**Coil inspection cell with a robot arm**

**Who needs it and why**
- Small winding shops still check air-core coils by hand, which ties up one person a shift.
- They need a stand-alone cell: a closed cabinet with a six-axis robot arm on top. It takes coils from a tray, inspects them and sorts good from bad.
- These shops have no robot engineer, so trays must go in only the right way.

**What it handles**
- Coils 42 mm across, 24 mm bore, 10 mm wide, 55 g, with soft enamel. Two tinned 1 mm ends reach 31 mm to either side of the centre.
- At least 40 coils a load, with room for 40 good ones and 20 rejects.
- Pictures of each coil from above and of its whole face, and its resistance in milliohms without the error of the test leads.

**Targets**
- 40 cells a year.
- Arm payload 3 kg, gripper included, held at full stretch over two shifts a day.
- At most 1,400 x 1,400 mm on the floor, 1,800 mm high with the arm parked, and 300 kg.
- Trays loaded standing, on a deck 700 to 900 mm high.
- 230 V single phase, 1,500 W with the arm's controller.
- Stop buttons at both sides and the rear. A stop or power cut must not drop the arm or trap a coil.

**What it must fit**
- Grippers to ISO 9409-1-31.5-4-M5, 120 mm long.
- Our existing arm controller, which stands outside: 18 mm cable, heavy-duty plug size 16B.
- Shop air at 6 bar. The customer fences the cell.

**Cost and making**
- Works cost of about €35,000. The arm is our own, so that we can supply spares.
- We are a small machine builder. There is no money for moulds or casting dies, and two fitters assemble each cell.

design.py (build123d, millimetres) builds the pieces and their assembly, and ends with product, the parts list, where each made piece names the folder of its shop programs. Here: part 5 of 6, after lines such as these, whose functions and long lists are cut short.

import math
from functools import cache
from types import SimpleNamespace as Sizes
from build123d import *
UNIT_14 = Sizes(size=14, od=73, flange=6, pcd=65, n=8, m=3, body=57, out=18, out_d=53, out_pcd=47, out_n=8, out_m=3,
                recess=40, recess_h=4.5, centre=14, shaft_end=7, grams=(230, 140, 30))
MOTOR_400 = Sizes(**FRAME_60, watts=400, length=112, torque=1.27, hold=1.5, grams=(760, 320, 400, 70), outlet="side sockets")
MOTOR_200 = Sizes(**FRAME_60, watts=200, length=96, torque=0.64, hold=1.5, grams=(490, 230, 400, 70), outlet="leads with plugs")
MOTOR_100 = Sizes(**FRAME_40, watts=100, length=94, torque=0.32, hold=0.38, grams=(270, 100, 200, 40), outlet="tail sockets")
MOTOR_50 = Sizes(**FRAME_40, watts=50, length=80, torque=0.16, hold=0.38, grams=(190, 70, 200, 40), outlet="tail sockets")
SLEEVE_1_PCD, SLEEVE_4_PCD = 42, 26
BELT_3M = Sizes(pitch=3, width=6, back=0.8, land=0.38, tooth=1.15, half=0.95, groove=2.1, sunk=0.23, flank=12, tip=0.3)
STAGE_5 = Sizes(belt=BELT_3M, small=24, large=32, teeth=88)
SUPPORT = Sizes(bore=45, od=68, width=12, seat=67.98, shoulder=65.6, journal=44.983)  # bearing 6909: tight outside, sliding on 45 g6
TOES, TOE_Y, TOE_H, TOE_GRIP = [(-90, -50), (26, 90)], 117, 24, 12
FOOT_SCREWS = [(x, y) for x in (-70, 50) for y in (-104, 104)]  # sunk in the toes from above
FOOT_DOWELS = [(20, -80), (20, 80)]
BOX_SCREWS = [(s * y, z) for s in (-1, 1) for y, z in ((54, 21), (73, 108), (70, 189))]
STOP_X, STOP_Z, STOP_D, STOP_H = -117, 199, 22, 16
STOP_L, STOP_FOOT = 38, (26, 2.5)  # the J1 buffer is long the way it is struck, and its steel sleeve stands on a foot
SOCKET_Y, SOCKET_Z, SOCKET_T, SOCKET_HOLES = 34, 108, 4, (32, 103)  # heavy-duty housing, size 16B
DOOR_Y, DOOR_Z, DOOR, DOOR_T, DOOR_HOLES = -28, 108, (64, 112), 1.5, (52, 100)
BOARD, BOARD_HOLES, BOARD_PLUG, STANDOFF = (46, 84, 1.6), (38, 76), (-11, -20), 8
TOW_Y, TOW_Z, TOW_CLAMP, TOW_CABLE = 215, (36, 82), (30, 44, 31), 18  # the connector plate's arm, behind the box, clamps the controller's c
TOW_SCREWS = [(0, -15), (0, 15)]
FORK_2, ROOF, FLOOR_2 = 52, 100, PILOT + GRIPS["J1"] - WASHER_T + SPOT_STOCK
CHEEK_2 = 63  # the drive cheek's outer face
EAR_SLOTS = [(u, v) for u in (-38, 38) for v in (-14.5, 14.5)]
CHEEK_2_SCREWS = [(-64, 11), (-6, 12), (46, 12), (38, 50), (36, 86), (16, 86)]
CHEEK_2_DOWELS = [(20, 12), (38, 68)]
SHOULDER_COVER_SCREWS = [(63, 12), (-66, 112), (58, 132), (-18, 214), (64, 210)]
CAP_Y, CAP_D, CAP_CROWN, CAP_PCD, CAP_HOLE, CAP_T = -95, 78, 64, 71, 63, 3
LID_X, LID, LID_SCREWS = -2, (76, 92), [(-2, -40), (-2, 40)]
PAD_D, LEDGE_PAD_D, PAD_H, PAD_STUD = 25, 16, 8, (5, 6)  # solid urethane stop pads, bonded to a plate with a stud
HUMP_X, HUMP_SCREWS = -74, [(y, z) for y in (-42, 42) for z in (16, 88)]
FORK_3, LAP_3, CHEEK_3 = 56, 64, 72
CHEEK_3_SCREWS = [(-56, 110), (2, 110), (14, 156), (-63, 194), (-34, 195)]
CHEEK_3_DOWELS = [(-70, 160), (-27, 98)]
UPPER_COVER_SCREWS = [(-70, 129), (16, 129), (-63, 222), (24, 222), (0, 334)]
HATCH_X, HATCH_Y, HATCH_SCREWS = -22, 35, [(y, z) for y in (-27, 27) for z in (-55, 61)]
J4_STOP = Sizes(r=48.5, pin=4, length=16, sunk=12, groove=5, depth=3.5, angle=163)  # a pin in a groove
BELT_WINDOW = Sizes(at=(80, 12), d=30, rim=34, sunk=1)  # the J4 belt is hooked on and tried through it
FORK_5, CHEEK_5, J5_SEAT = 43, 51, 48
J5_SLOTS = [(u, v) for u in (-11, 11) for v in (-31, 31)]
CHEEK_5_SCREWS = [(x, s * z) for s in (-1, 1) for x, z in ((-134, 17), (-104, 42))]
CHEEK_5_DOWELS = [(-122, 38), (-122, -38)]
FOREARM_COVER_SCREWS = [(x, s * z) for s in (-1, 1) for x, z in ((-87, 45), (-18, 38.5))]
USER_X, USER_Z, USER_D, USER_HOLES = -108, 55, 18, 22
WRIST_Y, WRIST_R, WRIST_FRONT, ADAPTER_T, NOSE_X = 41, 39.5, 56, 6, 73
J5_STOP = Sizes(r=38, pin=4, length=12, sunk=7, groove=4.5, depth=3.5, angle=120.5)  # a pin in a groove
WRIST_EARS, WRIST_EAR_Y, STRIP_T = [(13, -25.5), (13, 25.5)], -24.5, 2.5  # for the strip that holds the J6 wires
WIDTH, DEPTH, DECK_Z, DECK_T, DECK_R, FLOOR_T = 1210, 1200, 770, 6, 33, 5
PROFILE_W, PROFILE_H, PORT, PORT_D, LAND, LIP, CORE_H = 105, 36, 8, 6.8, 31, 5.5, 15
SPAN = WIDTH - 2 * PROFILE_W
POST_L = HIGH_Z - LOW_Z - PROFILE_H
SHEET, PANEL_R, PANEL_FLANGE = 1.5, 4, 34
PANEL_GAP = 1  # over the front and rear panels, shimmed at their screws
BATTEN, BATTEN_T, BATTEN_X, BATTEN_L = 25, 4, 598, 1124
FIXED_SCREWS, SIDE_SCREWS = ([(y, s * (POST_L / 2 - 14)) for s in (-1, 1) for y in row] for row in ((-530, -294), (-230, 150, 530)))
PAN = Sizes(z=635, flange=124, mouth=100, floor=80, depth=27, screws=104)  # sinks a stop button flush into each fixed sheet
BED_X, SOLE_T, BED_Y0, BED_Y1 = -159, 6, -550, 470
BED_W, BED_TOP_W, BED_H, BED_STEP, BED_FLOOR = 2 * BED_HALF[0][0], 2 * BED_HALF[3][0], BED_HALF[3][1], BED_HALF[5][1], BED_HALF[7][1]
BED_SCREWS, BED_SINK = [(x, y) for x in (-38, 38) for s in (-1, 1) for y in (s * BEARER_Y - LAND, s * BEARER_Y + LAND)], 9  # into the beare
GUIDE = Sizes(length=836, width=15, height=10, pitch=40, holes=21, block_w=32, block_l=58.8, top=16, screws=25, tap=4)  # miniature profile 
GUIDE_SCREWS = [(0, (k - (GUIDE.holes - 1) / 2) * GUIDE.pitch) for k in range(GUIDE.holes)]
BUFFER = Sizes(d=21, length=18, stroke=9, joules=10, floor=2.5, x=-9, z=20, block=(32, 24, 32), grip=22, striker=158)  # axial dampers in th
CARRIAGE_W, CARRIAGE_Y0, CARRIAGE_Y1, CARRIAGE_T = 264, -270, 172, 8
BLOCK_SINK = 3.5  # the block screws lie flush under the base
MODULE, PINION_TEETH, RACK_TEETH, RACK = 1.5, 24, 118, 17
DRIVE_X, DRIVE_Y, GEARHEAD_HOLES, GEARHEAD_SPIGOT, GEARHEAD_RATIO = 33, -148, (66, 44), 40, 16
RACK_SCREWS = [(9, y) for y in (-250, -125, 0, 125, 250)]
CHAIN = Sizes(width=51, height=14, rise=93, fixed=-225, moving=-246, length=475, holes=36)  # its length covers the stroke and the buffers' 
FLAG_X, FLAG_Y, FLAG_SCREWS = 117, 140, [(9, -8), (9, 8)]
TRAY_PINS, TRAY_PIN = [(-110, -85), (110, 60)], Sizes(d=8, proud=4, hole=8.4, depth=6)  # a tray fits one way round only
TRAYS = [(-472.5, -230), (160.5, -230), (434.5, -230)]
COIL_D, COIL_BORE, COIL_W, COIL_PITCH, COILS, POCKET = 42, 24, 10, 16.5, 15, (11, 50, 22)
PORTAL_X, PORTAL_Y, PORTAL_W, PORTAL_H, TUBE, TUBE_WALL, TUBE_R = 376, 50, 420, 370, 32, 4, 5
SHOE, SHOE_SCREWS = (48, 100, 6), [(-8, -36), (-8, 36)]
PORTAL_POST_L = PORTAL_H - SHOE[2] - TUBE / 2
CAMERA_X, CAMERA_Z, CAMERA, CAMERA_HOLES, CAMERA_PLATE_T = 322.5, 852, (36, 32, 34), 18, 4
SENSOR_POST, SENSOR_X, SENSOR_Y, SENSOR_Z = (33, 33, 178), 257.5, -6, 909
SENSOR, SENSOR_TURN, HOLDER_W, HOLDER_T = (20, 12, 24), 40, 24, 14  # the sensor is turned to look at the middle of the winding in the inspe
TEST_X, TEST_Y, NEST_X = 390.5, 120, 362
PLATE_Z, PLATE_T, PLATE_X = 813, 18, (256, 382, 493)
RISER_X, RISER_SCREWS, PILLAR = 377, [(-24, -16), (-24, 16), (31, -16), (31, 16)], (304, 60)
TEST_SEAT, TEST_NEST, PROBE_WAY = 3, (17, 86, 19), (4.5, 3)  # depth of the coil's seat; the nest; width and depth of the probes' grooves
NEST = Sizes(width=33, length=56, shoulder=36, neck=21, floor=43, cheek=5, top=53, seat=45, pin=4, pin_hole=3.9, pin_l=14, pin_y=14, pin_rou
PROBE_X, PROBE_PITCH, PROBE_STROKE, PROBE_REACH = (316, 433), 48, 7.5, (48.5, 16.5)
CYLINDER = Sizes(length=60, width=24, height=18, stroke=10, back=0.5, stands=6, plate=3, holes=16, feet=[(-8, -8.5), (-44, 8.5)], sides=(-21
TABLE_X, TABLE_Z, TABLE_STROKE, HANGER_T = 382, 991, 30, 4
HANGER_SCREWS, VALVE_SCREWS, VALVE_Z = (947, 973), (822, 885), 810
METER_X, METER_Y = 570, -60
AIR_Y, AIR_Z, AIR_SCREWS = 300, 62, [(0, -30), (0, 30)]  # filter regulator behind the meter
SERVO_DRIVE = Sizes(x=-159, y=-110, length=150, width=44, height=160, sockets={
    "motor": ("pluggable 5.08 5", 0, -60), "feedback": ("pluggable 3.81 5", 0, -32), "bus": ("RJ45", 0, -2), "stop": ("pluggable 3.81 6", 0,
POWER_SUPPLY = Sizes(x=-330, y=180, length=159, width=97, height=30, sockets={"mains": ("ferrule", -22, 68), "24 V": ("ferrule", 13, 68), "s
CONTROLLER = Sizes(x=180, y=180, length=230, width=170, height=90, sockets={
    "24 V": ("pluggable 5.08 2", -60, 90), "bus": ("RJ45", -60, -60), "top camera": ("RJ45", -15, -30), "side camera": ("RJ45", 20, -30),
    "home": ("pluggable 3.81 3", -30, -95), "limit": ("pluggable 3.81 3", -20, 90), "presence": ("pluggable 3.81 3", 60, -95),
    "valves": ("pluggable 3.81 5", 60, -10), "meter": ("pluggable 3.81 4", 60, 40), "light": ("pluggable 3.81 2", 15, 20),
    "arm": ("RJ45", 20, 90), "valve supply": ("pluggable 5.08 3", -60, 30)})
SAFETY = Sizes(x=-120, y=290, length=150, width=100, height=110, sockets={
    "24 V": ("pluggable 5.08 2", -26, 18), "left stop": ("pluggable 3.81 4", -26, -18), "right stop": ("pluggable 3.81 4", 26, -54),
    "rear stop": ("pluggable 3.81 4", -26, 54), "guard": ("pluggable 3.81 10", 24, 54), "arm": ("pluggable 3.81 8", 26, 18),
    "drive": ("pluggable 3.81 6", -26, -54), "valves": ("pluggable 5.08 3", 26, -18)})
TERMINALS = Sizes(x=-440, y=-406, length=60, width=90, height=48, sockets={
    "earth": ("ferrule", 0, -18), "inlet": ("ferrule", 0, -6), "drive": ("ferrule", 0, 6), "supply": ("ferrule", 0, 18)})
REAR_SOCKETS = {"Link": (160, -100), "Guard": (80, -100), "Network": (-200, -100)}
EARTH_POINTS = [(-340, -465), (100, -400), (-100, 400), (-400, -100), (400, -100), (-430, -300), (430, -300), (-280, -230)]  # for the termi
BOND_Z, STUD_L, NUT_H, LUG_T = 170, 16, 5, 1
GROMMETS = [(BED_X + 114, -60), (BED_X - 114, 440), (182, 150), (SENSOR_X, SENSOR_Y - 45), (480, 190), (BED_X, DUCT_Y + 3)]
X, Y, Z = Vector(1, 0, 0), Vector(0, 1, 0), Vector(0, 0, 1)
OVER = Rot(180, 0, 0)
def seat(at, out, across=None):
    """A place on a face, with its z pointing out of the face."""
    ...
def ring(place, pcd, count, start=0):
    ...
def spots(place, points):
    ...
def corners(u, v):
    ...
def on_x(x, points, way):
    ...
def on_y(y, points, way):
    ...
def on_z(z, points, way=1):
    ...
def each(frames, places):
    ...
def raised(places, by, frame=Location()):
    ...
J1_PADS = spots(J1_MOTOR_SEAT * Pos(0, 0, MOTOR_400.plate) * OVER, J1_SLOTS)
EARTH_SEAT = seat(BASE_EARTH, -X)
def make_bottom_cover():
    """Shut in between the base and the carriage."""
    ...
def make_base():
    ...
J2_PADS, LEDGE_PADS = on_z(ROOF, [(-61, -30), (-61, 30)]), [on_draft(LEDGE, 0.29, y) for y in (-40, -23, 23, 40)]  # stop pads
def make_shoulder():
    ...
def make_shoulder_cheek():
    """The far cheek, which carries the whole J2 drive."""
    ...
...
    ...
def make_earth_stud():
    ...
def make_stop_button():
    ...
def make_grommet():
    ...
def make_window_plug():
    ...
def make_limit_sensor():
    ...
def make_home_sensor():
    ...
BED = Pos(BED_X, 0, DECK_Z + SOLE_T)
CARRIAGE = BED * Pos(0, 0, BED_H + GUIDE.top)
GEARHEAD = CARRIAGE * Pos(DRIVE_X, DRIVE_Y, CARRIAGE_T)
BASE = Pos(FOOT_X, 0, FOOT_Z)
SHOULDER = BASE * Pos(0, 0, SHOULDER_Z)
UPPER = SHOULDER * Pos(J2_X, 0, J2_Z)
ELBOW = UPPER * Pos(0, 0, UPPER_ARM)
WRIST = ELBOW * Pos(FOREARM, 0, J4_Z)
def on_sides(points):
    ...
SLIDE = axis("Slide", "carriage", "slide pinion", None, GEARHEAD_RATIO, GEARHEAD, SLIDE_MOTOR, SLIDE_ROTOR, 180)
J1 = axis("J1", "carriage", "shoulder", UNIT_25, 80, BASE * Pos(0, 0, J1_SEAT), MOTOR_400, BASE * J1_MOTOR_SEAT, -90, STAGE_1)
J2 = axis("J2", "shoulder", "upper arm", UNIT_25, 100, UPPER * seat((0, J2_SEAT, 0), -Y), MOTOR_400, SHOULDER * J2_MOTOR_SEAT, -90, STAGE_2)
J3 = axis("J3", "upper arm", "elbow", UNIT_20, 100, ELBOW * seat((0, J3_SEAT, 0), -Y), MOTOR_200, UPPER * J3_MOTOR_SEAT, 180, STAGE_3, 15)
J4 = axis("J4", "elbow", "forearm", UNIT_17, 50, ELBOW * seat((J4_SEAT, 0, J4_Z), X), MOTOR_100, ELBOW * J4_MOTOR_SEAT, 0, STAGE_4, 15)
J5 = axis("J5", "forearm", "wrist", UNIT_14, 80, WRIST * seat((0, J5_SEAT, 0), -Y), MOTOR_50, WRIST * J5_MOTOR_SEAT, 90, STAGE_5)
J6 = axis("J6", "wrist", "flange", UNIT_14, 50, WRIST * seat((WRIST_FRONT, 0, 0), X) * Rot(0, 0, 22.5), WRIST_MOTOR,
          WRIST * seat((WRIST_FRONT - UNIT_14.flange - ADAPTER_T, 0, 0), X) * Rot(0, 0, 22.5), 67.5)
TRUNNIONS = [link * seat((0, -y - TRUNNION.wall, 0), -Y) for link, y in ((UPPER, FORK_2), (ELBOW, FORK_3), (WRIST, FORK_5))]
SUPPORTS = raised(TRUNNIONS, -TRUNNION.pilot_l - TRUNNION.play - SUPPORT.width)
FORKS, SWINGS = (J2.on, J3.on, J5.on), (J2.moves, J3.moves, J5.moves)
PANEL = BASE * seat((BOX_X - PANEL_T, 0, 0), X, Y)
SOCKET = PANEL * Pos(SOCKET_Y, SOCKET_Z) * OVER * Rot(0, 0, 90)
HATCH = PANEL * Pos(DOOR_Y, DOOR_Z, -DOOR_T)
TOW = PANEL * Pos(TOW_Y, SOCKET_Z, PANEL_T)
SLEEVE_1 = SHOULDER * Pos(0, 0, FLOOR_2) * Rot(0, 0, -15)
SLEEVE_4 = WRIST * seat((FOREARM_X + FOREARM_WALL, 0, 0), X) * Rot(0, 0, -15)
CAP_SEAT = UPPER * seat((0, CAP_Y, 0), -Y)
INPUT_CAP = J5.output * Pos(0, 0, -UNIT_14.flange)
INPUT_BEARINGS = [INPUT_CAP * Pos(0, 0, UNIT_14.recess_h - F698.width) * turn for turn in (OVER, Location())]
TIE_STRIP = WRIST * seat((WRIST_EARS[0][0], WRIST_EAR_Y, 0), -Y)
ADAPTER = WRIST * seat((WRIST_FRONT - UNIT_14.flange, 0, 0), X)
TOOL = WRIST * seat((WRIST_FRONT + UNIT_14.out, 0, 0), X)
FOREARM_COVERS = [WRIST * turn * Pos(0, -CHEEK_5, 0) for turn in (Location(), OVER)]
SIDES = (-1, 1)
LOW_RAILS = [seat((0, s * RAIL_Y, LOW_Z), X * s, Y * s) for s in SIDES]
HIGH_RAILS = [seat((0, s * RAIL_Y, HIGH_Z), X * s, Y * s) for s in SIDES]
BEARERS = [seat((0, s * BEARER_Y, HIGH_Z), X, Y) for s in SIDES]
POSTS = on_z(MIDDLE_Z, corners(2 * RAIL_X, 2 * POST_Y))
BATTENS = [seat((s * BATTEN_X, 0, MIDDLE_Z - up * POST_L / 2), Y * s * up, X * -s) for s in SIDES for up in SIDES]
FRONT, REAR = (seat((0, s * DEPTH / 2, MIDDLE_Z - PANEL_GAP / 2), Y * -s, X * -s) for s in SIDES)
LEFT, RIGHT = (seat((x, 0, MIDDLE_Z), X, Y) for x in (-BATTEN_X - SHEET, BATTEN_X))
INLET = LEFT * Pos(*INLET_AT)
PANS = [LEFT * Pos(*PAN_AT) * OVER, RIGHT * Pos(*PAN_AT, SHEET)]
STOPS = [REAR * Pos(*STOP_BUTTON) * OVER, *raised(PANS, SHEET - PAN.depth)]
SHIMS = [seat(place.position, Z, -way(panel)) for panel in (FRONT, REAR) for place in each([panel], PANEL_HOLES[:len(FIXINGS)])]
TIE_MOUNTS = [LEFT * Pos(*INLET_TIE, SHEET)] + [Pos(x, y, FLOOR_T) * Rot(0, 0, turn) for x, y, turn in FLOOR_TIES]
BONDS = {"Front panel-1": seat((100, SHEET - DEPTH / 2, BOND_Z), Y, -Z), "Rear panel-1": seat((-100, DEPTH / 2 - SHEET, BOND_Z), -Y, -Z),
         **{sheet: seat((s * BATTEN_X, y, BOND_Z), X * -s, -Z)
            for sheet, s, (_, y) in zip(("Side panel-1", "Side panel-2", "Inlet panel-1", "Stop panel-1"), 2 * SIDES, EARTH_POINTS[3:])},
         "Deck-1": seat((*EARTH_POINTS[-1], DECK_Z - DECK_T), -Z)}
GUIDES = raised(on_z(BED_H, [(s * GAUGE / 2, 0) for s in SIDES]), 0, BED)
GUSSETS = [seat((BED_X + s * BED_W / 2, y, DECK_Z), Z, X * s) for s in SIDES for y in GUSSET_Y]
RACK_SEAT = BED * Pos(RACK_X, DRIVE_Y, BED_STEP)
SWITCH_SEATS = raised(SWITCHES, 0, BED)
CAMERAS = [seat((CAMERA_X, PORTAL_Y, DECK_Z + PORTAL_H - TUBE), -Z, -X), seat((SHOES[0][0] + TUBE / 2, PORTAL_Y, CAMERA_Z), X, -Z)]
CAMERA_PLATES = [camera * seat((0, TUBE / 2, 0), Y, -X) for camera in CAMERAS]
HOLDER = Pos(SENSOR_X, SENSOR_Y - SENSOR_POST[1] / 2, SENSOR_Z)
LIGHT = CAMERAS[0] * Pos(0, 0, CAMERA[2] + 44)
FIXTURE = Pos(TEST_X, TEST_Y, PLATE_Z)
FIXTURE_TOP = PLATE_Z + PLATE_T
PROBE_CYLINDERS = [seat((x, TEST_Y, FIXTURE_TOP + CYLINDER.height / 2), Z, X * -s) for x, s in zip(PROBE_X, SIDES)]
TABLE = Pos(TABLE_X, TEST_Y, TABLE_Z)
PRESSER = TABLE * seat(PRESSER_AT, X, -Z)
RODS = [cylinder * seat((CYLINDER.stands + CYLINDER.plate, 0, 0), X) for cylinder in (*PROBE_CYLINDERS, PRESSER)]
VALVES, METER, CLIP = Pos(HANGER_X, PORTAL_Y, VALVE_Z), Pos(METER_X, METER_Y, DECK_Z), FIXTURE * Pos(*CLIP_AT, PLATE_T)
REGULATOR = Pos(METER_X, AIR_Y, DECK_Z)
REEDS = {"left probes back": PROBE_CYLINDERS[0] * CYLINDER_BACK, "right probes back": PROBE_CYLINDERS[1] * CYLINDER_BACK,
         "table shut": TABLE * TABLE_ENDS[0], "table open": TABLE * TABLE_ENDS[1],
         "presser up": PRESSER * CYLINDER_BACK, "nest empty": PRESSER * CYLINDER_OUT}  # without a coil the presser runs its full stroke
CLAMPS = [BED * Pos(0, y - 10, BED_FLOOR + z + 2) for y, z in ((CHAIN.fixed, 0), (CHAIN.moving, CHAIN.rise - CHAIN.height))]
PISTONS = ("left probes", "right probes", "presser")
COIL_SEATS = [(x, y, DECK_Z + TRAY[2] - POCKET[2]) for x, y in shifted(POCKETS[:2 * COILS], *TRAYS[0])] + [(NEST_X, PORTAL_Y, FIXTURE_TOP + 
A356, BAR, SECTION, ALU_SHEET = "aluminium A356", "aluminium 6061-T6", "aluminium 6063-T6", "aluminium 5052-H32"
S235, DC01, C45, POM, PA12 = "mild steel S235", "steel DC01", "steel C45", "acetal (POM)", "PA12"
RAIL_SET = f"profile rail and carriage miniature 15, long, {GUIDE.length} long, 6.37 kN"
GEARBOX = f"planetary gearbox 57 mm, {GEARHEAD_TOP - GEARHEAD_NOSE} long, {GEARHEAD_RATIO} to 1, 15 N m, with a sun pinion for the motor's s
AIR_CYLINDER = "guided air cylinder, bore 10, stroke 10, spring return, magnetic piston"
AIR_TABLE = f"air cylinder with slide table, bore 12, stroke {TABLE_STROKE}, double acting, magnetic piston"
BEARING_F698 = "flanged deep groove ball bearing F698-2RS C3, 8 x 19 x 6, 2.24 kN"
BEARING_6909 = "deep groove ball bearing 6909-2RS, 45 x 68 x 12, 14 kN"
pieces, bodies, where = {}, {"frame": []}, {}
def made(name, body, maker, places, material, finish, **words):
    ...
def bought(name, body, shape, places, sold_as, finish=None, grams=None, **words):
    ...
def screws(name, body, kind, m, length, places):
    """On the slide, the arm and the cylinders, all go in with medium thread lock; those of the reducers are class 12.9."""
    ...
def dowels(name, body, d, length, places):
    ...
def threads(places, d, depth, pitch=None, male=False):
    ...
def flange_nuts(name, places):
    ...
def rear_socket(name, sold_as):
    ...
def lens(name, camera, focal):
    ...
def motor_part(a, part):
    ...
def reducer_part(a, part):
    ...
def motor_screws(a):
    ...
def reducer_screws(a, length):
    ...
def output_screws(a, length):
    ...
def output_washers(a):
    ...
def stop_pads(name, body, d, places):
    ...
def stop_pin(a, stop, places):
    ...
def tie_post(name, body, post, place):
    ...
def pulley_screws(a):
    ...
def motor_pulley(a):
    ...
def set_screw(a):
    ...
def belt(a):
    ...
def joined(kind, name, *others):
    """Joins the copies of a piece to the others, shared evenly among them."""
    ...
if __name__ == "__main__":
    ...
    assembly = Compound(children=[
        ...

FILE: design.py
        *made("Low cross rail", "frame", make_cross_rail, LOW_RAILS, SECTION, "#12ffff paint"),  # Low cross rail
        *made("High cross rail", "frame", make_cross_rail, HIGH_RAILS, SECTION, "#e17972 paint"),  # High cross rail
        *made("Bearer", "frame", make_bearer, BEARERS, SECTION, "aluminium"),  # Bearer
        *screws("Low rail screw", "frame", BUTTON, 8, 25, each(LOW_RAILS, end_ports(SPAN + 2 * LIP))),  # Low rail screw
        *screws("High rail screw", "frame", BUTTON, 8, 25, each(HIGH_RAILS + BEARERS, end_ports(SPAN + 2 * LIP))),  # High rail screw
        *made("Left post", "frame", make_post, POSTS[:2], SECTION, "#be679f paint"),  # Left post
        *made("Right post", "frame", make_post, POSTS[2:], SECTION, "#5f1272 paint"),  # Right post
        *made("Post sleeve", "frame", make_post_sleeve, each(POSTS, end_ports(POST_L)), BAR, "aluminium"),  # Post sleeve
        *screws("Post screw", "frame", BUTTON, 8, 45, each(POSTS, end_ports(POST_L + PROFILE_H + CORE_H))),  # Post screw
        *made("Deck", "frame", make_deck, [Pos(0, 0, DECK_Z - DECK_T)], S235, "#12be39 paint"),  # Deck
        *screws("Deck screw", "frame", SUNK, 5, 12, on_z(DECK_Z, DECK_SCREWS)),  # Deck screw
        *bought("Grommet", "frame", make_grommet(), on_z(DECK_Z, GROMMETS), "rubber grommet for a 20 mm hole, 20 x 15, 6 mm panel", "black rubber", material="rubber EPDM"),  # Grommet
        *made("Front panel", "frame", make_front_panel, [FRONT], DC01, "#1267ff paint"),  # Front panel
        *made("Rear panel", "frame", make_rear_panel, [REAR], DC01, "#1267ff paint"),  # Rear panel
        *screws("Panel screw", "frame", BUTTON, 5, 8, [place * Pos(0, 0, -SHEET) * OVER for place in each([FRONT, REAR], PANEL_HOLES)]),  # Panel screw
        *bought("Panel shim", "frame", make_shim(), SHIMS, f"slotted shim 20 x 20 for M5, picked to suit, {PANEL_GAP} thick nominal", "steel", material="stainless steel 304"),  # Panel shim
        *made("Batten", "frame", make_batten, BATTENS, S235, "zinc steel"),  # Batten
        *screws("Batten screw", "frame", BUTTON, 5, 12, each(BATTENS, on_y(BATTEN_T, BATTEN_HOLES, 1))),  # Batten screw
        *made("Inlet panel", "frame", make_inlet_panel, [LEFT], DC01, "#1267ff paint"),  # Inlet panel
        *made("Stop panel", "frame", make_stop_panel, [RIGHT], DC01, "#1267ff paint"),  # Stop panel
        *screws("Fixed panel screw", "frame", BUTTON, 4, 6, on_sides(FIXED_SCREWS)),  # Fixed panel screw
        *made("Side panel", "frame", make_side_panel, [LEFT, RIGHT], DC01, "#1267ff paint"),  # Side panel
        *screws("Side panel screw", "frame", BUTTON, 4, 6, on_sides(SIDE_SCREWS)),  # Side panel screw
        *bought("Stop pan", "frame", make_stop_pan(), PANS, f"recessed steel pan for a 22 mm button, {PAN.flange} square, {PAN.depth} deep", "yellow paint", material=DC01),  # Stop pan
        *screws("Pan screw", "frame", BUTTON, 4, 8, each(PANS, on_z(SHEET, PAN_SCREWS))),  # Pan screw
        *bought("Pan nut", "frame", make_hexagon(7, 3.2, 4), each(PANS, on_z(-SHEET, PAN_SCREWS, -1)), "ISO4032 M4"),  # Pan nut
        *bought("Mains inlet", "frame", make_mains_inlet(), [INLET], "IEC C14 mains inlet with filter and two-pole circuit breaker switch, 250 V 6 A", "#57ff11 plastic", 260),  # Mains inlet
        *screws("Inlet screw", "frame", BUTTON, 5, 25, each([INLET], on_z(-14, INLET_SCREWS, -1))),  # Inlet screw
        *bought("Inlet nut", "frame", make_hexagon(8, 4.7, 5), each([INLET], on_z(SHEET, INLET_SCREWS)), "ISO4032 M5"),  # Inlet nut
        *bought("Terminal block", "frame", make_terminal_block(), [Pos(TERMINALS.x, TERMINALS.y, FLOOR_T)], "four bridged three-level terminals L N PE, 2.5 mm2, 400 V 20 A, finger-safe, on a 35 mm rail", "grey plastic", 130),  # Terminal block
        *bought("Tie mount", "frame", make_tie_mount(), TIE_MOUNTS, "screw-down cable tie mount for M4", "black plastic", material="PA6"),  # Tie mount
        *screws("Tie mount screw", "frame", BUTTON, 4, 8, raised(TIE_MOUNTS, 3)),  # Tie mount screw
        *bought("Tie mount nut", "frame", make_hexagon(7, 3.2, 4), each([LEFT], on_z(0, [INLET_TIE], -1)), "ISO4032 M4"),  # Tie mount nut
        *bought("Servo drive", "frame", make_control_unit(SERVO_DRIVE), [Pos(SERVO_DRIVE.x, SERVO_DRIVE.y, FLOOR_T)], "servo drive 230 V 100 W, 1.1 A, 3.9 A peak, EtherCAT, quick-stop input, dynamic brake, safe torque off", "dark grey plastic", 800),  # Servo drive
        *bought("Power supply", "frame", make_control_unit(POWER_SUPPLY), [Pos(POWER_SUPPLY.x, POWER_SUPPLY.y, FLOOR_T)], "switch-mode supply unit on a foot plate, 230 V to 24 V, 6.5 A", "aluminium", 480),  # Power supply
        *bought("Cell controller", "frame", make_control_unit(CONTROLLER), [Pos(CONTROLLER.x, CONTROLLER.y, FLOOR_T)], "fanless vision controller 24 V 60 W, two PoE ports, Ethernet, EtherCAT, IO-Link, light output, 16 I/O with their own supply", "black paint", 2800),  # Cell controller
        *bought("Safety controller", "frame", make_control_unit(SAFETY), [Pos(SAFETY.x, SAFETY.y, FLOOR_T)], "safety controller on a foot plate, 24 V 5 W, PL e, six two-channel inputs, instant and delayed outputs 2 A", "yellow plastic", 600),  # Safety controller
        *screws("Control screw", "frame", BUTTON, 4, 6, on_z(FLOOR_T + SHEET, CONTROL_SCREWS)),  # Control screw
        *screws("Earth screw", "frame", SUNK, 5, 20, on_z(0, EARTH_POINTS, -1)),  # Earth screw
        *flange_nuts("Earth screw nut", on_z(FLOOR_T, EARTH_POINTS)),  # Earth screw nut
        *flange_nuts("Earth lug nut", on_z(FLOOR_T + NUT_H + LUG_T, EARTH_POINTS)),  # Earth lug nut
        *bought("Earth stud", "frame", make_earth_stud(), list(BONDS.values()), "earthing weld stud M5 x 16 with a 13 mm flange, steel 4.8, copper plated", "copper plated steel", material=S235, threads=threads([Pos(0, 0, STUD_L)], 5, STUD_L - 2, male=True)),  # Earth stud
        *flange_nuts("Earth stud nut", raised(BONDS.values(), 1)),  # Earth stud nut
        *flange_nuts("Stud lug nut", raised(BONDS.values(), 1 + NUT_H + LUG_T)),  # Stud lug nut
        *bought("Emergency stop", "frame", make_stop_button(), STOPS, "one-piece emergency stop switch M22, mushroom 40, two break contacts", "red plastic", 60, threads=threads([Location()], 22, 12, 1, True)),  # Emergency stop
        *bought("Stop ring nut", "frame", make_ring(22, 29, 5), [stop * OVER * Pos(0, 0, SHEET) for stop in STOPS], "ring nut M22x1", "black plastic", 2, threads=threads([Pos(0, 0, 5)], 22, 5, 1)),  # Stop ring nut
        *rear_socket("Link", "8 solder cups, 30 V 2 A"),  # Link socket
        *rear_socket("Guard", "12 solder cups, 30 V 1.5 A"),  # Guard socket
        *rear_socket("Network", "X-coded, with Cat6 lead"),  # Network socket
        *bought("Socket nut", "frame", make_hexagon(19, 3, 16), each([REAR], on_z(SHEET, REAR_SOCKETS.values())), "panel nut M16x1.5", "nickel", 3, threads=threads([Pos(0, 0, 3)], 16, 3, 1.5)),  # Socket nut

        *made("Sole plate", "frame", make_sole_plate, [Pos(BED_X, 0, DECK_Z)], BAR, "#12ff11 paint"),  # Sole plate
        *made("Bed", "frame", make_bed, [BED], SECTION, "#9cffb4 paint"),  # Bed
        *screws("Bed screw", "frame", CAP, 6, 35, each([BED], on_z(BED_FLOOR - BED_SINK, BED_SCREWS))),  # Bed screw
        *bought("Left gusset", "frame", make_gusset(), GUSSETS[:2], "die-cast corner bracket 36 x 28 x 26", "#12e111 paint", 21),  # Left gusset
        *bought("Right gusset", "frame", make_gusset(), GUSSETS[2:], "die-cast corner bracket 36 x 28 x 26, blue", "#1245d5 paint", 21),  # Right gusset
        *screws("Gusset screw", "frame", BUTTON, 6, 12, each(GUSSETS, GUSSET_HOLES[1:])),  # Gusset screw
        *screws("Gusset foot screw", "frame", BUTTON, 6, 10, each(GUSSETS, GUSSET_HOLES[:1])),  # Gusset foot screw
        *bought("Guide rail", "frame", make_guide_rail(), GUIDES, RAIL_SET, "steel", 844),  # Guide rail
        *screws("Guide screw", "frame", CAP, 3, 12, each(GUIDES, on_z(GUIDE.height - 4.5, GUIDE_SCREWS))),  # Guide screw
        *bought("Guide block", "carriage", make_guide_block(), each([BED], on_z(BED_H, BLOCKS)), RAIL_SET, "steel", 92, threads=threads(BLOCK_TAPS, 3, GUIDE.tap)),  # Guide block
        *made("Buffer block", ("frame", "frame", "carriage"), make_buffer_block, each([BED], BUFFER_BLOCKS) + [CARRIAGE * STRIKER], BAR, "aluminium"),  # Buffer block
        *screws("Buffer block screw", "frame", CAP, 6, 35, each(each([BED], BUFFER_BLOCKS), on_z(BUFFER.grip, BUFFER_SCREWS))),  # Buffer block screw
        *screws("Striker screw", "carriage", CAP, 6, 30, each([CARRIAGE * STRIKER], on_z(BUFFER.grip, BUFFER_SCREWS))),  # Striker screw
        *bought("End buffer", "frame", make_end_buffer(), each(each([BED], BUFFER_BLOCKS), BUFFER_SEAT), f"axial elastomer buffer {BUFFER.d} x {BUFFER.length}, {BUFFER.joules} J in {BUFFER.stroke} mm", "black rubber", material="TPU"),  # End buffer
        *screws("Buffer screw", "frame", CAP, 5, 12, raised(each(BUFFER_BLOCKS, BUFFER_SEAT), BUFFER.floor, BED)),  # Buffer screw
        *bought("Rack", "frame", make_rack(), [RACK_SEAT], f"gear rack module {MODULE}, 17 x 17, {RACK_TEETH} teeth, hardened and ground", "steel", material=C45),  # Rack
        *screws("Rack screw", "frame", CAP, 4, 20, each([RACK_SEAT], on_z(RACK - 5, RACK_SCREWS))),  # Rack screw
        *bought("Home sensor", "frame", make_home_sensor(), SWITCH_SEATS[:1], "slotted photo sensor 24 V PNP with lead", "#e14511 plastic", 8),  # Home sensor
        *bought("Limit sensor", "frame", make_limit_sensor(), SWITCH_SEATS[1:], "flat inductive sensor 24 V PNP with lead", "grey plastic", 6),  # Limit sensor
        *screws("Sensor screw", "frame", CAP, 3, 8, each(SWITCH_SEATS, on_z(3, SWITCH_SCREWS))),  # Sensor screw
        *made("Carriage plate", "carriage", make_carriage_plate, [CARRIAGE], S235, "#527935 paint"),  # Carriage plate
        *screws("Block screw", "carriage", CAP, 3, 8, each([CARRIAGE], on_z(CARRIAGE_T - BLOCK_SINK, BLOCK_SCREWS))),  # Block screw
        *made("Switch flag", "carriage", make_switch_flag, [CARRIAGE * seat((s * FLAG_X, FLAG_Y, 0), Y * s, X * s) for s in SIDES], S235, "#1212b4 paint"),  # Switch flag
        *screws("Flag screw", "carriage", CAP, 3, 12, each([CARRIAGE], on_z(CARRIAGE_T, FLAG_HOLES))),  # Flag screw
        *bought("Gearhead case", "carriage", make_gearhead_case(), [GEARHEAD], GEARBOX, "#bf86f4 paint", 530, threads=threads(GEARHEAD_TAPS, 3, 8)),  # Gearhead case
        *bought("Gearhead output", "slide pinion", make_gearhead_output(), [GEARHEAD], GEARBOX, "steel", 65),  # Gearhead output
        *bought("Gearhead input", "Slide rotor", make_gearhead_input(), [GEARHEAD], GEARBOX, "steel", 6),  # Gearhead input
        *screws("Gearhead screw", "carriage", CAP, 5, 16, each([GEARHEAD], on_z(9, corners(*GEARHEAD_HOLES)))),  # Gearhead screw
        *bought("Pinion", "slide pinion", make_pinion(), [GEARHEAD * Pos(0, 0, PINION_Z)], f"spur gear module {MODULE}, {PINION_TEETH} teeth, bore 12, hardened", "steel", material=C45, threads=threads([seat((13, 0, PINION_GRUB), X)], 5, 5.2)),  # Pinion
        *bought("Pinion key", "slide pinion", make_key(), [GEARHEAD * KEY_SEAT], f"parallel key DIN6885 A 4 x 4 x {KEY.length}, steel C45", "bright steel", material=C45),  # Pinion key
        *screws("Pinion screw", "slide pinion", GRUB, 5, 5, [GEARHEAD * seat((KEY.floor + KEY.size + 5, 0, PINION_Z + PINION_GRUB), X)]),  # Pinion screw
        *motor_part(SLIDE, "stator"),  # Slide stator
        *motor_part(SLIDE, "rotor"),  # Slide rotor
        *motor_part(SLIDE, "encoder"),  # Slide encoder
        *motor_screws(SLIDE),  # Slide motor screw
        *made("Chain riser", "carriage", make_chain_riser, [CARRIAGE * Pos(0, CHAIN.moving - 10, CARRIAGE_T)], BAR, "aluminium"),  # Chain riser
        *bought("Cable clamp", ("frame", "carriage"), make_cable_clamp(), CLAMPS, "hinged strain relief clamp for 9 mm", "black plastic", material="PA6"),  # Cable clamp
        *bought("Energy chain", "carriage", make_energy_chain(), [BED * Pos(0, 0, BED_FLOOR)], f"one-piece band energy chain 45 x 10, radius 40, {CHAIN.length} long", "#e19373 plastic", 95, material="PP"),  # Energy chain
        *screws("Chain screw", "frame", CAP, 4, 20, each(CLAMPS[:1], on_z(8, CLAMP_SCREWS))),  # Chain screw
        *screws("Riser screw", "carriage", CAP, 4, 50, each(CLAMPS[1:], on_z(8, CLAMP_SCREWS))),  # Riser screw

        *made("Base", "carriage", make_base, [BASE], A356, "#7b485c paint"),  # Base
        *made("Bottom cover", "carriage", make_bottom_cover, [BASE], DC01, "zinc steel"),  # Bottom cover
        *screws("Foot screw", "carriage", CAP, 10, 20, each([BASE], on_z(TOE_GRIP, FOOT_SCREWS))),  # Foot screw
        *screws("Base earth screw", "carriage", BUTTON, 4, 8, raised([EARTH_SEAT], LUG_T, BASE)),  # Base earth screw
        *dowels("Foot dowel", "carriage", 6, 16, each([BASE], on_z(CARRIAGE_T, FOOT_DOWELS, -1))),  # Foot dowel
        *bought("J1 stop buffer", "carriage", make_stop_buffer(), [BASE * Pos(STOP_X, 0, STOP_Z)], f"urethane stop buffer {STOP_D} x {STOP_L} x {STOP_H}, bonded to a flanged steel sleeve 16", "#e19373 rubber", 30),  # J1 stop buffer
        *screws("J1 stop screw", "carriage", CAP, 10, 30, [BASE * Pos(STOP_X, 0, STOP_Z + STOP_H)]),  # J1 stop screw
        *made("Connector plate", "carriage", make_connector_plate, [PANEL], S235, "#7b485c paint"),  # Connector plate
        *screws("Connector plate screw", "carriage", BUTTON, 4, 10, each([PANEL], on_z(0, BOX_SCREWS, -1))),  # Connector plate screw
        *bought("Base connector", "carriage", make_heavy_duty_socket(), [SOCKET], "heavy-duty bulkhead socket 16B, two levers, modular: 36 crimp contacts 10 A 400 V for 0.13 to 2.5 mm2, and 2 x 25 D-sub crimp contacts 4 A 50 V for 0.08 to 0.52 mm2", "#95c064 paint", 290),  # Base connector
        *screws("Connector screw", "carriage", CAP, 4, 8, each([SOCKET], on_z(SOCKET_T, corners(*SOCKET_HOLES[::-1])))),  # Connector screw
        *bought("Arm cable clamp", "carriage", make_tow_clamp(), [TOW], f"hinged strain relief clamp for {TOW_CABLE} mm", "black plastic", material="PA6"),  # Arm cable clamp
        *screws("Arm cable clamp screw", "carriage", CAP, 5, 30, each([TOW], on_z(TOW_CLAMP[2] - 5, TOW_SCREWS))),  # Arm cable clamp screw
        *made("Battery door", "carriage", make_battery_door, [HATCH], DC01, "#7b485c paint"),  # Battery door
        *screws("Door screw", "carriage", BUTTON, 3, 6, each([HATCH], on_z(0, corners(*DOOR_HOLES), -1))),  # Door screw
        *bought("Standoff", "carriage", make_standoff(), spots(HATCH, corners(*BOARD_HOLES)), f"STANDOFF M3x{STANDOFF}"),  # Standoff
        *made("Battery board", "carriage", make_battery_board, [HATCH * Pos(0, 0, STANDOFF)], "FR4", "green"),  # Battery board
        *screws("Board screw", "carriage", BUTTON, 3, 6, each([HATCH], on_z(STANDOFF + BOARD[2], corners(*BOARD_HOLES)))),  # Board screw
        *reducer_part(J1, "circular spline"),  # J1 circular spline
        *reducer_part(J1, "flexspline"),  # J1 flexspline
        *reducer_part(J1, "wave generator"),  # J1 wave generator
        *reducer_screws(J1, 16),  # J1 reducer screw
        *output_washers(J1),  # J1 output washer
        *output_screws(J1, 14),  # J1 output screw
        *made("J1 pulley", "J1 input", make_pulley_25, [J1.pulley], BAR, "aluminium"),  # J1 pulley
        *pulley_screws(J1),  # J1 pulley screw
        *motor_part(J1, "stator"),  # J1 stator
        *motor_part(J1, "rotor"),  # J1 rotor
        *motor_part(J1, "brake"),  # J1 brake
        *motor_part(J1, "encoder"),  # J1 encoder
        *motor_screws(J1),  # J1 motor screw
        *made("J1 motor plate", J1.on, make_j1_motor_plate, [J1.plate], S235, "zinc steel"),  # J1 motor plate
        *screws("J1 plate screw", J1.on, CAP, 4, 12, raised(J1_PADS, MOTOR_400.plate, BASE)),  # J1 plate screw
        *motor_pulley(J1),  # J1 motor pulley
        *set_screw(J1),  # J1 set screw
        *belt(J1),  # J1 belt

        *made("Shoulder", "shoulder", make_shoulder, [SHOULDER], A356, "#75bfcf paint"),  # Shoulder
        *made("J1 cable sleeve", "shoulder", make_j1_cable_sleeve, [SLEEVE_1], POM, "white plastic"),  # J1 cable sleeve
        *screws("J1 sleeve screw", "shoulder", BUTTON, 3, 8, ring(SLEEVE_1 * Pos(0, 0, SLEEVE_T), SLEEVE_1_PCD, 2)),  # J1 sleeve screw
        *made("Shoulder lid", "shoulder", make_shoulder_lid, [SHOULDER * Pos(0, 0, ROOF)], DC01, "#75bfcf paint"),  # Shoulder lid
        *screws("Lid screw", "shoulder", BUTTON, 3, 6, each([SHOULDER], on_z(ROOF + SHEET, LID_SCREWS))),  # Lid screw
        *stop_pads("J2 stop pad", J2.on, PAD_D, each([SHOULDER], J2_PADS)),  # J2 stop pad
        *stop_pads("J2 forward stop pad", J2.on, LEDGE_PAD_D, each([SHOULDER], LEDGE_PADS)),  # J2 forward stop pad

        *made("Shoulder cheek", "shoulder", make_shoulder_cheek, [SHOULDER], A356, "#75bfcf paint"),  # Shoulder cheek
        *screws("Shoulder cheek screw", "shoulder", CAP, 6, 20, each([SHOULDER], on_y(CHEEK_2 - 2, CHEEK_2_SCREWS, 1))),  # Shoulder cheek screw
        *dowels("Shoulder dowel", "shoulder", 5, 16, each([SHOULDER], on_y(FORK_2 - 7, CHEEK_2_DOWELS, 1))),  # Shoulder dowel
        *made("Shoulder cover", "shoulder", make_shoulder_cover, [SHOULDER], PA12, "#75bfcf paint"),  # Shoulder cover
        *screws("Shoulder cover screw", "shoulder", CAP, 3, 14, each([SHOULDER], on_y(CHEEK_2 + 10, SHOULDER_COVER_SCREWS, 1))),  # Shoulder cover screw
        *made("Shoulder rear cover", "shoulder", make_shoulder_rear_cover, [SHOULDER], PA12, "#4f8f95 paint"),  # Shoulder rear cover
        *screws("Rear cover screw", "shoulder", CAP, 3, 8, each([SHOULDER], on_x(HUMP_X - 2.5, HUMP_SCREWS, -1))),  # Rear cover screw
        *made("Shoulder cap", "shoulder", make_shoulder_cap, [CAP_SEAT], BAR, "#75bfcf paint"),  # Shoulder cap
        *screws("Cap screw", "shoulder", BUTTON, 3, 8, ring(CAP_SEAT * Pos(0, 0, CAP_T), CAP_PCD, 8)),  # Cap screw
        *made("Trunnion", FORKS, make_trunnion, TRUNNIONS, "aluminium 7075-T6", "aluminium"),  # Trunnion
        *screws("J2 trunnion screw", J2.on, CAP, 3, 10, each(TRUNNIONS[:1], TRUNNION_HOLES)),  # J2 trunnion screw
        *screws("J3 trunnion screw", J3.on, CAP, 3, 10, each(TRUNNIONS[1:2], TRUNNION_HOLES)),  # J3 trunnion screw
        *screws("J5 trunnion screw", J5.on, CAP, 3, 10, each(TRUNNIONS[2:], TRUNNION_HOLES)),  # J5 trunnion screw
        *bought("Support bearing inner ring", FORKS, make_ring(SUPPORT.bore, 56, SUPPORT.width), SUPPORTS, BEARING_6909, "steel", 55),  # Support bearing inner ring
        *bought("Support bearing outer ring", SWINGS, make_ring(56.4, SUPPORT.od, SUPPORT.width), SUPPORTS, BEARING_6909, "steel", 75),  # Support bearing outer ring
        *reducer_part(J2, "circular spline"),  # J2 circular spline
        *reducer_part(J2, "flexspline"),  # J2 flexspline
        *reducer_part(J2, "wave generator"),  # J2 wave generator
        *reducer_screws(J2, 16),  # J2 reducer screw
        *output_washers(J2),  # J2 output washer
        *output_screws(J2, 14),  # J2 output screw
        *made("J2 pulley", "J2 input", make_pulley_25, [J2.pulley], BAR, "aluminium"),  # J2 pulley
        *pulley_screws(J2),  # J2 pulley screw
        *motor_part(J2, "stator"),  # J2 stator
        *motor_part(J2, "rotor"),  # J2 rotor
        *motor_part(J2, "brake"),  # J2 brake
        *motor_part(J2, "encoder"),  # J2 encoder
        *motor_screws(J2),  # J2 motor screw
        *made("J2 motor plate", J2.on, make_arm_motor_plate, [J2.plate], S235, "zinc steel"),  # J2 motor plate
        *screws("J2 plate screw", J2.on, CAP, 4, 12, each([J2.plate], on_z(MOTOR_400.plate, EAR_SLOTS))),  # J2 plate screw
        *motor_pulley(J2),  # J2 motor pulley
        *set_screw(J2),  # J2 set screw
        *belt(J2),  # J2 belt

        *made("Upper arm", "upper arm", make_upper_arm, [UPPER], A356, "#ffb4a6 paint"),  # Upper arm
        *stop_pads("J3 stop pad", J3.on, PAD_D, each([UPPER], J3_PADS)),  # J3 stop pad
        *made("Upper arm cheek", "upper arm", make_upper_arm_cheek, [UPPER], BAR, "#7b4a78 paint"),  # Upper arm cheek
        *screws("Upper arm cheek screw", "upper arm", CAP, 4, 12, each([UPPER], on_y(4 - CHEEK_3, CHEEK_3_SCREWS, -1))),  # Upper arm cheek screw
        *dowels("Upper arm dowel", "upper arm", 5, 12, each([UPPER], on_y(5 - LAP_3, CHEEK_3_DOWELS, -1))),  # Upper arm dowel
        *made("Upper arm belt cover", "upper arm", make_upper_arm_belt_cover, [UPPER * Pos(0, CHEEK_3, 0)], PA12, "#7b4a78 paint"),  # Upper arm belt cover
        *made("Upper arm cable cover", "upper arm", make_upper_arm_cable_cover, [UPPER * Pos(0, -CHEEK_3, 0)], PA12, "#7b4a78 paint"),  # Upper arm cable cover
        *screws("Upper arm cover screw", "upper arm", CAP, 3, 10, [UPPER * place for s in SIDES for place in on_y(s * (CHEEK_3 + 6), UPPER_COVER_SCREWS, s)]),  # Upper arm cover screw
        *reducer_part(J3, "circular spline"),  # J3 circular spline
        *reducer_part(J3, "flexspline"),  # J3 flexspline
        *reducer_part(J3, "wave generator"),  # J3 wave generator
        *reducer_screws(J3, 14),  # J3 reducer screw
        *output_washers(J3),  # J3 output washer
        *output_screws(J3, 12),  # J3 output screw
        *made("J3 pulley", "J3 input", make_pulley_20, [J3.pulley], BAR, "aluminium"),  # J3 pulley
        *pulley_screws(J3),  # J3 pulley screw
        *motor_part(J3, "stator"),  # J3 stator
        *motor_part(J3, "rotor"),  # J3 rotor
        *motor_part(J3, "brake"),  # J3 brake
        *motor_part(J3, "encoder"),  # J3 encoder
        *motor_screws(J3),  # J3 motor screw
        *made("J3 motor plate", J3.on, make_arm_motor_plate, [J3.plate], S235, "zinc steel"),  # J3 motor plate
        *screws("J3 plate screw", J3.on, CAP, 4, 12, each([J3.plate], on_z(MOTOR_200.plate, EAR_SLOTS))),  # J3 plate screw
        *motor_pulley(J3),  # J3 motor pulley
        *set_screw(J3),  # J3 set screw
        *belt(J3),  # J3 belt

        *made("Elbow housing", "elbow", make_elbow_housing, [ELBOW], A356, "#9cffb4 paint"),  # Elbow housing
        *made("Elbow cover", "elbow", make_elbow_cover, [ELBOW], PA12, "#6f8a10 paint"),  # Elbow cover
        *screws("Elbow cover screw", "elbow", CAP, 3, 10, each([ELBOW], on_x(HATCH_X - 4, HATCH_SCREWS, -1))),  # Elbow cover screw
        *bought("Belt window plug", "elbow", make_window_plug(), each([ELBOW], WINDOW_SEAT), f"push-in blanking plug for a {BELT_WINDOW.d} mm hole", "black plastic", material="PP"),  # Belt window plug
        *reducer_part(J4, "circular spline"),  # J4 circular spline
        *reducer_part(J4, "flexspline"),  # J4 flexspline
        *reducer_part(J4, "wave generator"),  # J4 wave generator
        *reducer_screws(J4, 14),  # J4 reducer screw
        *output_washers(J4),  # J4 output washer
        *output_screws(J4, 12),  # J4 output screw
        *made("J4 pulley", "J4 input", make_pulley_17, [J4.pulley], BAR, "aluminium"),  # J4 pulley
        *pulley_screws(J4),  # J4 pulley screw
        *motor_part(J4, "stator"),  # J4 stator
        *motor_part(J4, "rotor"),  # J4 rotor
        *motor_part(J4, "brake"),  # J4 brake
        *motor_part(J4, "encoder"),  # J4 encoder
        *motor_screws(J4),  # J4 motor screw
        *made("J4 motor plate", J4.on, make_j4_motor_plate, [J4.plate], S235, "zinc steel"),  # J4 motor plate
        *screws("J4 plate screw", J4.on, CAP, 4, 10, raised(J4_PADS, MOTOR_100.plate, ELBOW)),  # J4 plate screw
        *tie_post("Tie post", J4.on, ELBOW_POST, J4.plate * Pos(TIE_POST_U, 0, 0) * OVER),  # Tie post
        *motor_pulley(J4),  # J4 motor pulley
        *set_screw(J4),  # J4 set screw
        *belt(J4),  # J4 belt

        *made("Forearm", "forearm", make_forearm, [WRIST], A356, "#1274c6 paint"),  # Forearm
        *stop_pin(J4, J4_STOP, J4_PIN),  # J4 stop pin
        *made("J4 cable sleeve", "forearm", make_j4_cable_sleeve, [SLEEVE_4], POM, "white plastic"),  # J4 cable sleeve
        *screws("J4 sleeve screw", "forearm", BUTTON, 3, 8, ring(SLEEVE_4 * Pos(0, 0, SLEEVE_T), SLEEVE_4_PCD, 2)),  # J4 sleeve screw
        *made("Forearm cheek", "forearm", make_forearm_cheek, [WRIST], BAR, "#e0129c paint"),  # Forearm cheek
        *screws("Forearm cheek screw", "forearm", CAP, 4, 12, each([WRIST], on_y(4 - CHEEK_5, CHEEK_5_SCREWS, -1))),  # Forearm cheek screw
        *dowels("Forearm dowel", "forearm", 5, 12, each([WRIST], on_y(5 - FORK_5, CHEEK_5_DOWELS, -1))),  # Forearm dowel
        *made("Forearm cover", "forearm", make_forearm_cover, FOREARM_COVERS, PA12, "#b8127f paint"),  # Forearm cover
        *screws("Forearm cover screw", "forearm", CAP, 3, 10, each(FOREARM_COVERS, on_y(-6, FOREARM_COVER_SCREWS, -1))),  # Forearm cover screw
        *bought("User socket", "forearm", make_user_socket(), [WRIST * USER_SEAT], "circular flange socket, 4 pins, with cap, JST PH header at its back", "#1274c6 paint", 25),  # User socket
        *screws("User socket screw", "forearm", BUTTON, 3, 8, each([WRIST * USER_SEAT], on_z(3, corners(USER_HOLES, USER_HOLES)))),  # User socket screw
        *reducer_part(J5, "circular spline"),  # J5 circular spline
        *reducer_part(J5, "flexspline"),  # J5 flexspline
        *reducer_part(J5, "wave generator"),  # J5 wave generator
        *screws("J5 reducer screw", J5.on, CAP, 3, 14, ring(INPUT_CAP * Pos(0, 0, -3) * OVER, UNIT_14.pcd, UNIT_14.n)),  # J5 reducer screw
        *output_washers(J5),  # J5 output washer
        *output_screws(J5, 10),  # J5 output screw
        *made("J5 input cap", J5.on, make_j5_input_cap, [INPUT_CAP], BAR, "aluminium"),  # J5 input cap
        *bought("O-ring", (J5.on, J6.on), make_o_ring(), raised([INPUT_CAP, ADAPTER], 2), "ORING 37.5x1.5"),  # O-ring
        *bought("Input bearing inner ring", "J5 input", make_ring(F698.bore, F698.race, F698.width), INPUT_BEARINGS, BEARING_F698, "steel", 1.5),  # Input bearing inner ring
        *bought("Input bearing outer ring", J5.on, make_flanged_ring(), INPUT_BEARINGS, BEARING_F698, "steel", 3),  # Input bearing outer ring
        *made("J5 input shaft", "J5 input", make_j5_input_shaft, [J5.input * Pos(0, 0, UNIT_14.shaft_end - INPUT_SHAFT[1])], C45, "steel"),  # J5 input shaft
        *screws("Hub screw", ("J5 input", "J6 rotor"), BUTTON, 3, 8, each([J5.input, J6.input], [HUB_SCREW])),  # Hub screw
        *bought("J5 pulley", "J5 input", make_small_pulley(BELT_3M, STAGE_5.large, 8, -0.5, 10.5, ()), [J5.large], "timing pulley 3M, 32 teeth, 6 wide, bore 8", "aluminium", material=BAR, threads=threads([seat((13, 0, 0), X)], 4, 9)),  # J5 pulley
        *screws("J5 pulley screw", "J5 input", GRUB, 4, 6, [J5.large * seat((10 - FLAT, 0, 0), X)]),  # J5 pulley screw
        *motor_part(J5, "stator"),  # J5 stator
        *motor_part(J5, "rotor"),  # J5 rotor
        *motor_part(J5, "brake"),  # J5 brake
        *motor_part(J5, "encoder"),  # J5 encoder
        *motor_screws(J5),  # J5 motor screw
        *made("J5 motor plate", J5.on, make_j5_motor_plate, [J5.plate], S235, "zinc steel"),  # J5 motor plate
        *screws("J5 plate screw", J5.on, CAP, 4, 10, each([J5.plate], on_z(MOTOR_50.plate, J5_SLOTS))),  # J5 plate screw
        *motor_pulley(J5),  # J5 motor pulley
        *set_screw(J5),  # J5 set screw
        *belt(J5),  # J5 belt

        *made("Wrist body", "wrist", make_wrist_body, [WRIST], A356, "#c98510 paint"),  # Wrist body
        *stop_pin(J5, J5_STOP, J5_PIN),  # J5 stop pin
        *made("Wrist tie strip", "wrist", make_wrist_tie_strip, [TIE_STRIP], S235, "zinc steel"),  # Wrist tie strip
        *screws("Tie strip screw", "wrist", BUTTON, 3, 8, each([TIE_STRIP], on_z(STRIP_T, STRIP_HOLES))),  # Tie strip screw
        *tie_post("Wrist tie post", "wrist", WRIST_POST, TIE_STRIP * Pos(0, 0, STRIP_T)),  # Wrist tie post
        *reducer_part(J6, "circular spline"),  # J6 circular spline
        *reducer_part(J6, "flexspline"),  # J6 flexspline
        *reducer_part(J6, "wave generator"),  # J6 wave generator
        *screws("J6 reducer screw", J6.on, CAP, 3, 30, ring(J6.housing * Pos(0, 0, NOSE_X - WRIST_FRONT - 4.5), UNIT_14.pcd, UNIT_14.n)),  # J6 reducer screw
        *output_screws(J6, 8),  # J6 output screw
        *motor_part(J6, "stator"),  # J6 stator
        *motor_part(J6, "rotor"),  # J6 rotor
        *motor_part(J6, "brake"),  # J6 brake
        *motor_part(J6, "encoder"),  # J6 encoder
        *motor_screws(J6),  # J6 motor screw
        *made("J6 motor adapter", J6.on, make_j6_motor_adapter, [ADAPTER], BAR, "aluminium"),  # J6 motor adapter
        *bought("J6 shaft seal", J6.on, make_shaft_seal(), [ADAPTER], "rotary shaft seal 8 x 14 x 4, type A, nbr", "black rubber", 1, material="rubber NBR"),  # J6 shaft seal
        *made("Output housing", J6.on, make_output_housing, [WRIST * seat((WRIST_FRONT, 0, 0), X)], BAR, "#c36a7a paint"),  # Output housing
        *made("Tool flange", "flange", make_tool_flange, [TOOL], C45, "#e14511 paint"),  # Tool flange

        *made("Feed tray", "frame", make_tray, on_z(DECK_Z, TRAYS[:1]), POM, "#ffeade plastic"),  # Feed tray
        *made("Output tray", "frame", make_tray, on_z(DECK_Z, TRAYS[1:2]), POM, "#9279d5 plastic"),  # Output tray
        *made("Reject tray", "frame", make_reject_tray, on_z(DECK_Z, TRAYS[2:]), POM, "#9279d5 plastic"),  # Reject tray
        *dowels("Tray dowel", "frame", TRAY_PIN.d, DECK_T + TRAY_PIN.proud, on_z(DECK_Z - DECK_T, DECK_PINS)),  # Tray dowel
        *bought("Coil", "frame", make_coil(), [seat((x, y, z + COIL_D / 2), X) for x, y, z in COIL_SEATS], "air-core coil 42 x 24 x 10, with two tinned ends", "#a6bf5c paint", 55, prop=True),  # Coil
        *made("Portal shoe", "frame", make_portal_shoe, on_z(DECK_Z, SHOES), S235, "#1267ff paint"),  # Portal shoe
        *made("Portal left post", "frame", make_portal_left_post, [Pos(*SHOES[0], POST_Z)], S235, "#1267ff paint"),  # Portal left post
        *made("Portal right post", "frame", make_portal_right_post, [Pos(*SHOES[1], POST_Z) * Rot(0, 0, 180)], S235, "#1267ff paint"),  # Portal right post
        *made("Portal beam", "frame", make_portal_beam, [seat((PORTAL_X, PORTAL_Y, POST_Z + PORTAL_POST_L), X, -Z)], S235, "#1267ff paint"),  # Portal beam
        *screws("Shoe screw", "frame", CAP, 6, 12, each(on_z(POST_Z, SHOES), on_z(0, SHOE_SCREWS))),  # Shoe screw
        *made("Camera plate", "frame", make_camera_plate, CAMERA_PLATES, S235, "zinc steel"),  # Camera plate
        *screws("Camera screw", "frame", CAP, 4, 8, each(CAMERA_PLATES, on_z(CAMERA_PLATE_T, CAMERA_SCREWS))),  # Camera screw
        *bought("Top camera", "frame", make_camera(), CAMERAS[:1], "GigE camera 5 MP, 2/3 inch, PoE 3 W, C-mount", "#12ffb4 paint", 90, threads=threads(CAMERA_TAPS, 4, 6) + threads([Pos(0, 0, CAMERA[2])], 25.4, 6, 0.794)),  # Top camera
        *bought("Side camera", "frame", make_camera(), CAMERAS[1:], "GigE camera 2 MP, 2/3 inch, PoE 3 W, C-mount", "#12ffff paint", 90, threads=threads(CAMERA_TAPS, 4, 6) + threads([Pos(0, 0, CAMERA[2])], 25.4, 6, 0.794)),  # Side camera
        *lens("Top lens", CAMERAS[0], 8),  # Top lens
        *lens("Side lens", CAMERAS[1], 4),  # Side lens
        *bought("Cone light", "frame", make_cone_light(), [LIGHT], "LED ring light with reflector cone, M30.5, 24 V 4 W, M8 socket", "#01ff90 paint", 75, threads=threads([Location()], 30.5, 4, 0.5, True)),  # Cone light
        *made("Sensor post", "frame", make_sensor_post, [Pos(SENSOR_X, SENSOR_Y, DECK_Z)], BAR, "#bebe11 paint"),  # Sensor post
        *screws("Sensor post screw", "frame", CAP, 5, 16, on_z(DECK_Z - DECK_T, DECK_FROM_BELOW, -1)),  # Sensor post screw
        *made("Sensor holder", "frame", make_sensor_holder, [HOLDER], BAR, "#12ffff paint"),  # Sensor holder
        *screws("Holder screw", "frame", CAP, 3, 35, raised(HOLDER_TAPS, SENSOR_POST[1] - HOLDER_SINK, HOLDER)),  # Holder screw
        *bought("Presence sensor", "frame", make_presence_sensor(), [HOLDER * SENSOR_SEAT], "laser photo sensor with background suppression, 150 mm, 24 V PNP, M8 socket", "#12ffff plastic", 18),  # Presence sensor
        *screws("Presence sensor screw", "frame", BUTTON, 3, 16, raised(SENSOR_HOLES, SENSOR[1], HOLDER * SENSOR_SEAT)),  # Presence sensor screw
        *made("Fixture riser", "frame", make_fixture_riser, [Pos(RISER_X, TEST_Y, DECK_Z)], BAR, "#457966 paint"),  # Fixture riser
        *made("Fixture pillar", "frame", make_fixture_pillar, [Pos(*PILLAR, DECK_Z)], BAR, "#beffe1 paint"),  # Fixture pillar
        *made("Nest plate", "frame", make_nest_plate, [FIXTURE], BAR, "#12e1a3 paint"),  # Nest plate
        *made("Probe plate", "frame", make_probe_plate, [FIXTURE], BAR, "#ffbedd paint"),  # Probe plate
        *screws("Fixture screw", "frame", CAP, 5, 60, on_z(FIXTURE_TOP - 7, DECK_M5)),  # Fixture screw
        *made("Inspection nest", "frame", make_inspection_nest, [Pos(NEST_X, PORTAL_Y, FIXTURE_TOP)], POM, "#c679d5 plastic"),  # Inspection nest
        *bought("Nest pin", "frame", make_nest_pin(), [Pos(NEST_X, PORTAL_Y, FIXTURE_TOP) * place * OVER for place in NEST_PINS], f"plain locating pin {NEST.pin} m6 x {NEST.pin_l}, one end rounded, polished", "bright steel", material="stainless steel 303"),  # Nest pin
        *screws("Inspection nest screw", "frame", CAP, 4, 30, on_z(PLATE_Z, shifted(NEST_SCREWS, NEST_X, PORTAL_Y), -1)),  # Inspection nest screw
        *made("Test nest", "frame", make_test_nest, [FIXTURE * Pos(0, 0, PLATE_T)], POM, "#524572 plastic"),  # Test nest
        *screws("Test nest screw", "frame", CAP, 3, 20, each([FIXTURE], on_z(PLATE_T + TEST_NEST[2] - 6, TEST_NEST_SCREWS))),  # Test nest screw
        *bought("Cylinder", ("frame", "frame", "table"), make_cylinder_body(), [*PROBE_CYLINDERS, PRESSER], AIR_CYLINDER, "#a8be62 paint", 62),  # Cylinder
        *bought("Piston rod", PISTONS, make_cylinder_rod(), RODS, AIR_CYLINDER, "steel", 13, threads=threads(on_z(0, ROD_SCREWS), 3, CYLINDER.plate)),  # Piston rod
        *screws("Cylinder screw", "frame", BUTTON, 3, 25, each(PROBE_CYLINDERS, on_z(CYLINDER.height / 2, CYLINDER.feet))),  # Cylinder screw
        *made("Probe holder", PISTONS[:2], make_probe_holder, RODS[:2], POM, "black plastic"),  # Probe holder
        *made("Presser pad", "presser", make_presser_pad, RODS[2:], POM, "#ff9012 plastic"),  # Presser pad
        *screws("Rod screw", PISTONS, CAP, 3, 8, each(RODS, on_z(5, ROD_SCREWS))),  # Rod screw
        *bought("Long probe", PISTONS[0], make_probe(PROBE_REACH[0]), each(RODS[:1], on_z(9, PROBE_HOLES)), "spring test probe 3 x 60.5, flat head, 3 mm travel, in a receptacle with press ring", "#e1128f paint", 2),  # Long probe
        *bought("Short probe", PISTONS[1], make_probe(PROBE_REACH[1]), each(RODS[1:2], on_z(9, PROBE_HOLES)), "spring test probe 3 x 28.5, flat head, 3 mm travel, in a receptacle with press ring", "#e1128f paint", 1),  # Short probe
        *bought("Wire clip", "frame", make_wire_clip(), [CLIP], "nylon P-clip for 2 mm", "black plastic", material="PA6"),  # Wire clip
        *screws("Clip screw", "frame", BUTTON, 3, 6, raised([CLIP], 1)),  # Clip screw
        *made("Table hanger", "frame", make_table_hanger, [Pos(HANGER_X, PORTAL_Y, TABLE_Z)], S235, "black paint"),  # Table hanger
        *screws("Hanger screw", "frame", BUTTON, 4, 8, on_x(HANGER_X - HANGER_T, [(PORTAL_Y, z) for z in HANGER_SCREWS], -1)),  # Hanger screw
        *bought("Slide table body", "frame", make_table_body(), [TABLE], AIR_TABLE, "#12ff52 paint", 210, threads=threads(on_z(0, TABLE_SCREWS), 4, 7)),  # Slide table body
        *bought("Slide table", "table", make_table(), [TABLE], AIR_TABLE, "#bea862 paint", 125, threads=threads(PRESSER_TAPS, 3, 6)),  # Slide table
        *screws("Table screw", "frame", BUTTON, 4, 8, each([TABLE], on_z(HANGER_T, TABLE_SCREWS))),  # Table screw
        *screws("Presser screw", "table", BUTTON, 3, 30, raised(PRESSER_TAPS, CYLINDER.width, TABLE)),  # Presser screw
        *bought("Valve block", "frame", make_valve_block(), [VALVES], "valve terminal, IO-Link, three 3/2 and one 5/3 exhaust-centre solenoid valves 24 V 1 W, eight inputs", "#ffeade plastic", 320),  # Valve block
        *screws("Valve screw", "frame", CAP, 4, 45, on_x(HANGER_X - 41, [(PORTAL_Y, z) for z in VALVE_SCREWS], -1)),  # Valve screw
        *bought("Air regulator", "frame", make_air_regulator(), [REGULATOR], "filter regulator with shut-off valve and gauge, 6 mm push-in ports, set to 5 bar", "grey plastic", 210, threads=threads([PRESSURE_PORT], 5, 8)),  # Air regulator
        *screws("Regulator screw", "frame", BUTTON, 4, 8, each([REGULATOR], on_z(2.5, AIR_SCREWS))),  # Regulator screw
        *bought("Pressure switch", "frame", make_pressure_switch(), [REGULATOR * PRESSURE_PORT], "one-piece electronic pressure switch M5, 24 V, two-wire, set to 4 bar, with lead", "black plastic", 15, threads=threads([Location()], 5, 5, male=True)),  # Pressure switch
        *bought("Cylinder switch", ("frame", "frame", "table"), make_cylinder_switch(), list(REEDS.values()), "one-piece magnetic cylinder sensor 24 V, two-wire, with clamp screw and lead", "black plastic", 0.3),  # Cylinder switch
        *bought("Resistance meter", "frame", make_meter(), [METER], "four-wire milliohm meter 24 V 5 W, RS-485", "#ff9c94 paint", 600),  # Resistance meter
        *screws("Meter screw", "frame", BUTTON, 4, 8, on_z(DECK_Z + 2.5, shifted(METER_SCREWS, METER_X, METER_Y))),  # Meter screw
    ])

    product = {
        "name": "Coil inspection cell with a six-axis robot arm on a slide",
        "yearly": 40,
        "pieces": pieces,
        "bodies": bodies,  # the energy chain is listed with the carriage, but its lower end is screwed to the bed and it rolls

        "joins": [
            *joined("press", "Support bearing outer ring", "Upper arm", "Elbow housing", "Wrist body"),
            *joined("press", "Input bearing inner ring", "J5 input shaft"),
            *joined("press", "J6 shaft seal", "J6 motor adapter"),
            *joined("press", "Gearhead input", "Slide rotor"),
            *joined("press", "Foot dowel", "Base"),
            *joined("press", "Shoulder dowel", "Shoulder"),
            *joined("press", "Upper arm dowel", "Upper arm"),
            *joined("press", "Forearm dowel", "Forearm"),
            *joined("press", "J4 stop pin", "Forearm"),
            *joined("press", "J5 stop pin", "Wrist body"),
            *joined("press", "Tray dowel", "Deck"),
            *joined("press", "Nest pin", "Inspection nest"),
            *joined("press", "Belt window plug", "Elbow housing"),
            *joined("press", "Standoff", "Battery door"),
            *joined("press", "Long probe", "Probe holder-1"),
            *joined("press", "Short probe", "Probe holder-2"),
            *joined("clamp", "Cylinder switch", "Cylinder-1", "Cylinder-2", *["Slide table body"] * 2, *["Cylinder-3"] * 2),
            *([sheet, stud, kind] for stud, sheet, kind in joined("weld", "Earth stud", *BONDS)),
            *joined("weld", "Portal shoe", "Portal left post", "Portal right post"),
            *joined("weld", "Portal left post", "Portal beam"),
            *joined("weld", "Portal right post", "Portal beam"),
            *joined("rests", "Feed tray", "Deck"),
            *joined("rests", "Output tray", "Deck"),
            *joined("rests", "Reject tray", "Deck"),
            *joined("rests", "Coil", *["Feed tray"] * (2 * COILS), "Nest pin-1", "Probe plate"),
            [f"Coil-{2 * COILS + 1}", "Nest pin-2", "rests"],
        ],
